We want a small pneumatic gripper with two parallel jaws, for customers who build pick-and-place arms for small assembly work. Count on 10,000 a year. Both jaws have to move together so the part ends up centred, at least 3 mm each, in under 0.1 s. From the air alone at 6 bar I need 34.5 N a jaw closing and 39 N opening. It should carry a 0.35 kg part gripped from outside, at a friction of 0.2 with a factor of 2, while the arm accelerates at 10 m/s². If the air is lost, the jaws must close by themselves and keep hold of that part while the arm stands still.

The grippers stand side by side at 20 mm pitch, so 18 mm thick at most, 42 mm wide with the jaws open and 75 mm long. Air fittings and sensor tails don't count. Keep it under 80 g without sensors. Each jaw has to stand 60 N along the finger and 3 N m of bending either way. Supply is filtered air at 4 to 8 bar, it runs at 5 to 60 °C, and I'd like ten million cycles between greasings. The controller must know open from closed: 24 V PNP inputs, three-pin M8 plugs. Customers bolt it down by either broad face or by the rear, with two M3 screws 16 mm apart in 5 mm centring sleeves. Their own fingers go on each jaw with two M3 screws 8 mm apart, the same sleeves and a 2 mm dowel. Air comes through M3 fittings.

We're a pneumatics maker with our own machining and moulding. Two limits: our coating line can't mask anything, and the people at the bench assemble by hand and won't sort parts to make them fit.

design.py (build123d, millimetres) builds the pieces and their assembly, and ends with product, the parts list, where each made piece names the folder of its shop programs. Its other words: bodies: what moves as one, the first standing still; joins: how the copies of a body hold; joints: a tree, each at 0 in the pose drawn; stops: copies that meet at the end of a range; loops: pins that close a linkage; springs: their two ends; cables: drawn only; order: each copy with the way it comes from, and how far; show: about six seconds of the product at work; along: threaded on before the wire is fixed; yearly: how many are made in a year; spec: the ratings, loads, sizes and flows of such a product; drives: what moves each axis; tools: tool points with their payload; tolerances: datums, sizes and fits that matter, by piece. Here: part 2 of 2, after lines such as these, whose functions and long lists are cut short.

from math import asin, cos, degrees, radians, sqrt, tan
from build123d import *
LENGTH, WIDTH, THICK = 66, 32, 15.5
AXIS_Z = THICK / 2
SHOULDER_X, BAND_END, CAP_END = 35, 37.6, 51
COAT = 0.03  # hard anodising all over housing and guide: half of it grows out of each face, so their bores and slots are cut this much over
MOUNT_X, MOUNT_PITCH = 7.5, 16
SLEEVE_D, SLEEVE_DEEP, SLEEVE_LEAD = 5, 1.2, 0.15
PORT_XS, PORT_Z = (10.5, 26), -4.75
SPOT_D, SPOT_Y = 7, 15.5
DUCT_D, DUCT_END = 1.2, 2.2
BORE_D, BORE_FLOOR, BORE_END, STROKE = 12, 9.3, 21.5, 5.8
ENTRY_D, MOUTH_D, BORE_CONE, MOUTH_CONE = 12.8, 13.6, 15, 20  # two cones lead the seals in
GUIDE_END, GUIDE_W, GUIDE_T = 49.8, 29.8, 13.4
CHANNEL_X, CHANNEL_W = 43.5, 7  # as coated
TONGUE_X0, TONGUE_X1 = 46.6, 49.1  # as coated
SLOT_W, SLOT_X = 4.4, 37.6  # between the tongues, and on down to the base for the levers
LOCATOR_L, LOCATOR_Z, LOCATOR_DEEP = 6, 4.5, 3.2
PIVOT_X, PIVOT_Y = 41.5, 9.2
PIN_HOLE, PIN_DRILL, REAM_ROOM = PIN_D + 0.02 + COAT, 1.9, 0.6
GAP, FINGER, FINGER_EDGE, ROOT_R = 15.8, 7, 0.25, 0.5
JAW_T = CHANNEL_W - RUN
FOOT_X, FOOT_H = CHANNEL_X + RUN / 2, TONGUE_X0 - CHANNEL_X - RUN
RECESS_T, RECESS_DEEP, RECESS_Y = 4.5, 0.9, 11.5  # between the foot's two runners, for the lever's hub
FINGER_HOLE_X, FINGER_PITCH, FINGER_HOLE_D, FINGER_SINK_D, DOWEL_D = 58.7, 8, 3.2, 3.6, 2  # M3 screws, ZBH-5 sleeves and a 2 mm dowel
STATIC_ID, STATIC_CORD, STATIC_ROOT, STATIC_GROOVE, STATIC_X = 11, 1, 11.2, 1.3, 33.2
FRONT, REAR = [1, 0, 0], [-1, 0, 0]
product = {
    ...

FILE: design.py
    # sizes before the coat
    "tolerances": {
        "Housing": {"general": "ISO 2768-fH", "datums": [[SHOULDER_X, PIVOT_Y, -LOCATOR_Z], [BORE_END - 1, 0, (BORE_D + COAT) / 2], [BORE_END, 0, THICK / 2]],
                    "features": [{"at": [BORE_END - 1, 0, (BORE_D + COAT) / 2], "size": "H7", "ra": 0.4},
                                 {"at": [STATIC_X, 0, (ENTRY_D + COAT) / 2], "size": "H8", "ra": 0.8},
                                 *[{"at": [SHOULDER_X - 1, s * PIVOT_Y, s * LOCATOR_Z], "d": PIN_HOLE, "size": "H7", "position": 0.02} for s in (1, -1)],
                                 *[{"at": [x, s * MOUNT_PITCH / 2, z], "d": SLEEVE_D + COAT, "size": "H8", "position": 0.04} for s in (1, -1)
                                   for x, z in ((SLEEVE_DEEP / 2, 0), (MOUNT_X, (THICK - SLEEVE_DEEP) / 2), (MOUNT_X, (SLEEVE_DEEP - THICK) / 2))]]},
        "Guide": {"general": "ISO 2768-fH", "datums": [[SHOULDER_X, PIVOT_Y, -LOCATOR_Z], [CHANNEL_X + 1, GAP / 2, (CHANNEL_W + COAT) / 2], [PIVOT_X, GUIDE_W / 2, CHANNEL_W / 2]],
                  "features": [*[{"at": [x, GAP / 4, s * (SLOT_W + CHANNEL_W) / 4], "place": 0.01} for x in (CHANNEL_X - COAT / 2, TONGUE_X0 + COAT / 2) for s in (1, -1)],
                               *[{"at": [CHANNEL_X + 1, GAP / 2, s * (CHANNEL_W + COAT) / 2], "place": 0.01} for s in (1, -1)],
                               *[{"at": [SHOULDER_X + 1, s * PIVOT_Y, s * LOCATOR_Z], "d": PIN_HOLE, "size": "H7", "position": 0.02} for s in (1, -1)],
                               *[{"at": [PIVOT_X, s * PIVOT_Y, CHANNEL_W / 2], "d": PIN_HOLE, "size": "H7", "position": 0.04} for s in (1, -1)]]},
        "Jaw": {"general": "ISO 2768-fH", "datums": [[0, 0, (RECESS_T + JAW_T) / 4], [FOOT_H / 2, 0, JAW_T / 2], [FINGER_HOLE_X - FOOT_X, FINGER, FINGER / 3]],
                "features": [*[{"at": [x, 0, s * (RECESS_T + JAW_T) / 4], "place": 0.004} for x, s in ((0, 1), (FOOT_H, 1), (FOOT_H, -1))],
                             *[{"at": [FOOT_H / 2, 0, s * JAW_T / 2], "place": 0.004} for s in (1, -1)],
                             *[{"at": [FINGER_HOLE_X - FOOT_X + s * FINGER_PITCH / 2, FINGER - SLEEVE_DEEP / 2, 0], "d": SLEEVE_D, "size": "H8", "position": 0.04} for s in (1, -1)]]},
    },
    "spec": {
        "grams": 68 + 2 * 6.3,  # the gripper, and an estimate for each sensor with its plug
        "volts": 24,
        "celsius": [5, 60],
        # Grip is rated for the air alone at 6 bar, after seal drag and friction: 39 N a jaw opening and 34.5 N closing.
        # The spring adds 13 to 21 N to the closing grip, and takes as much from the opening one.
        "work": [{"drive": "piston", "by": "fluid", "out": "near jaw", "travel": 3, "newtons": 39, "rated": 68}],
        "loads": [{"on": "Jaw-1", "newtons": 60, "way": FRONT, "at": [FINGER_HOLE_X, -(GAP + FINGER) / 2, AXIS_Z]},
                  *[{"on": "Jaw-2", "newtons": 60, "way": way, "at": [TONGUE_X0 + 50, (GAP + FINGER) / 2, AXIS_Z]} for way in ([0, 1, 0], [0, 0, -1], [0, 0, 1])],  # 3 N m on the guide
                  {"in": "Housing-1", "bar": 8}],
        "flows": [{"of": "air", "bar": 8, "bore": 1, "in": [x, 1 - SPOT_Y, AXIS_Z + PORT_Z], "out": [x - DUCT_D / 4, 0, AXIS_Z + PORT_Z]} for x in PORT_XS],
        "size": [None, None, THICK],
        "mates": [["Housing-1", "M3"]],
    },
}
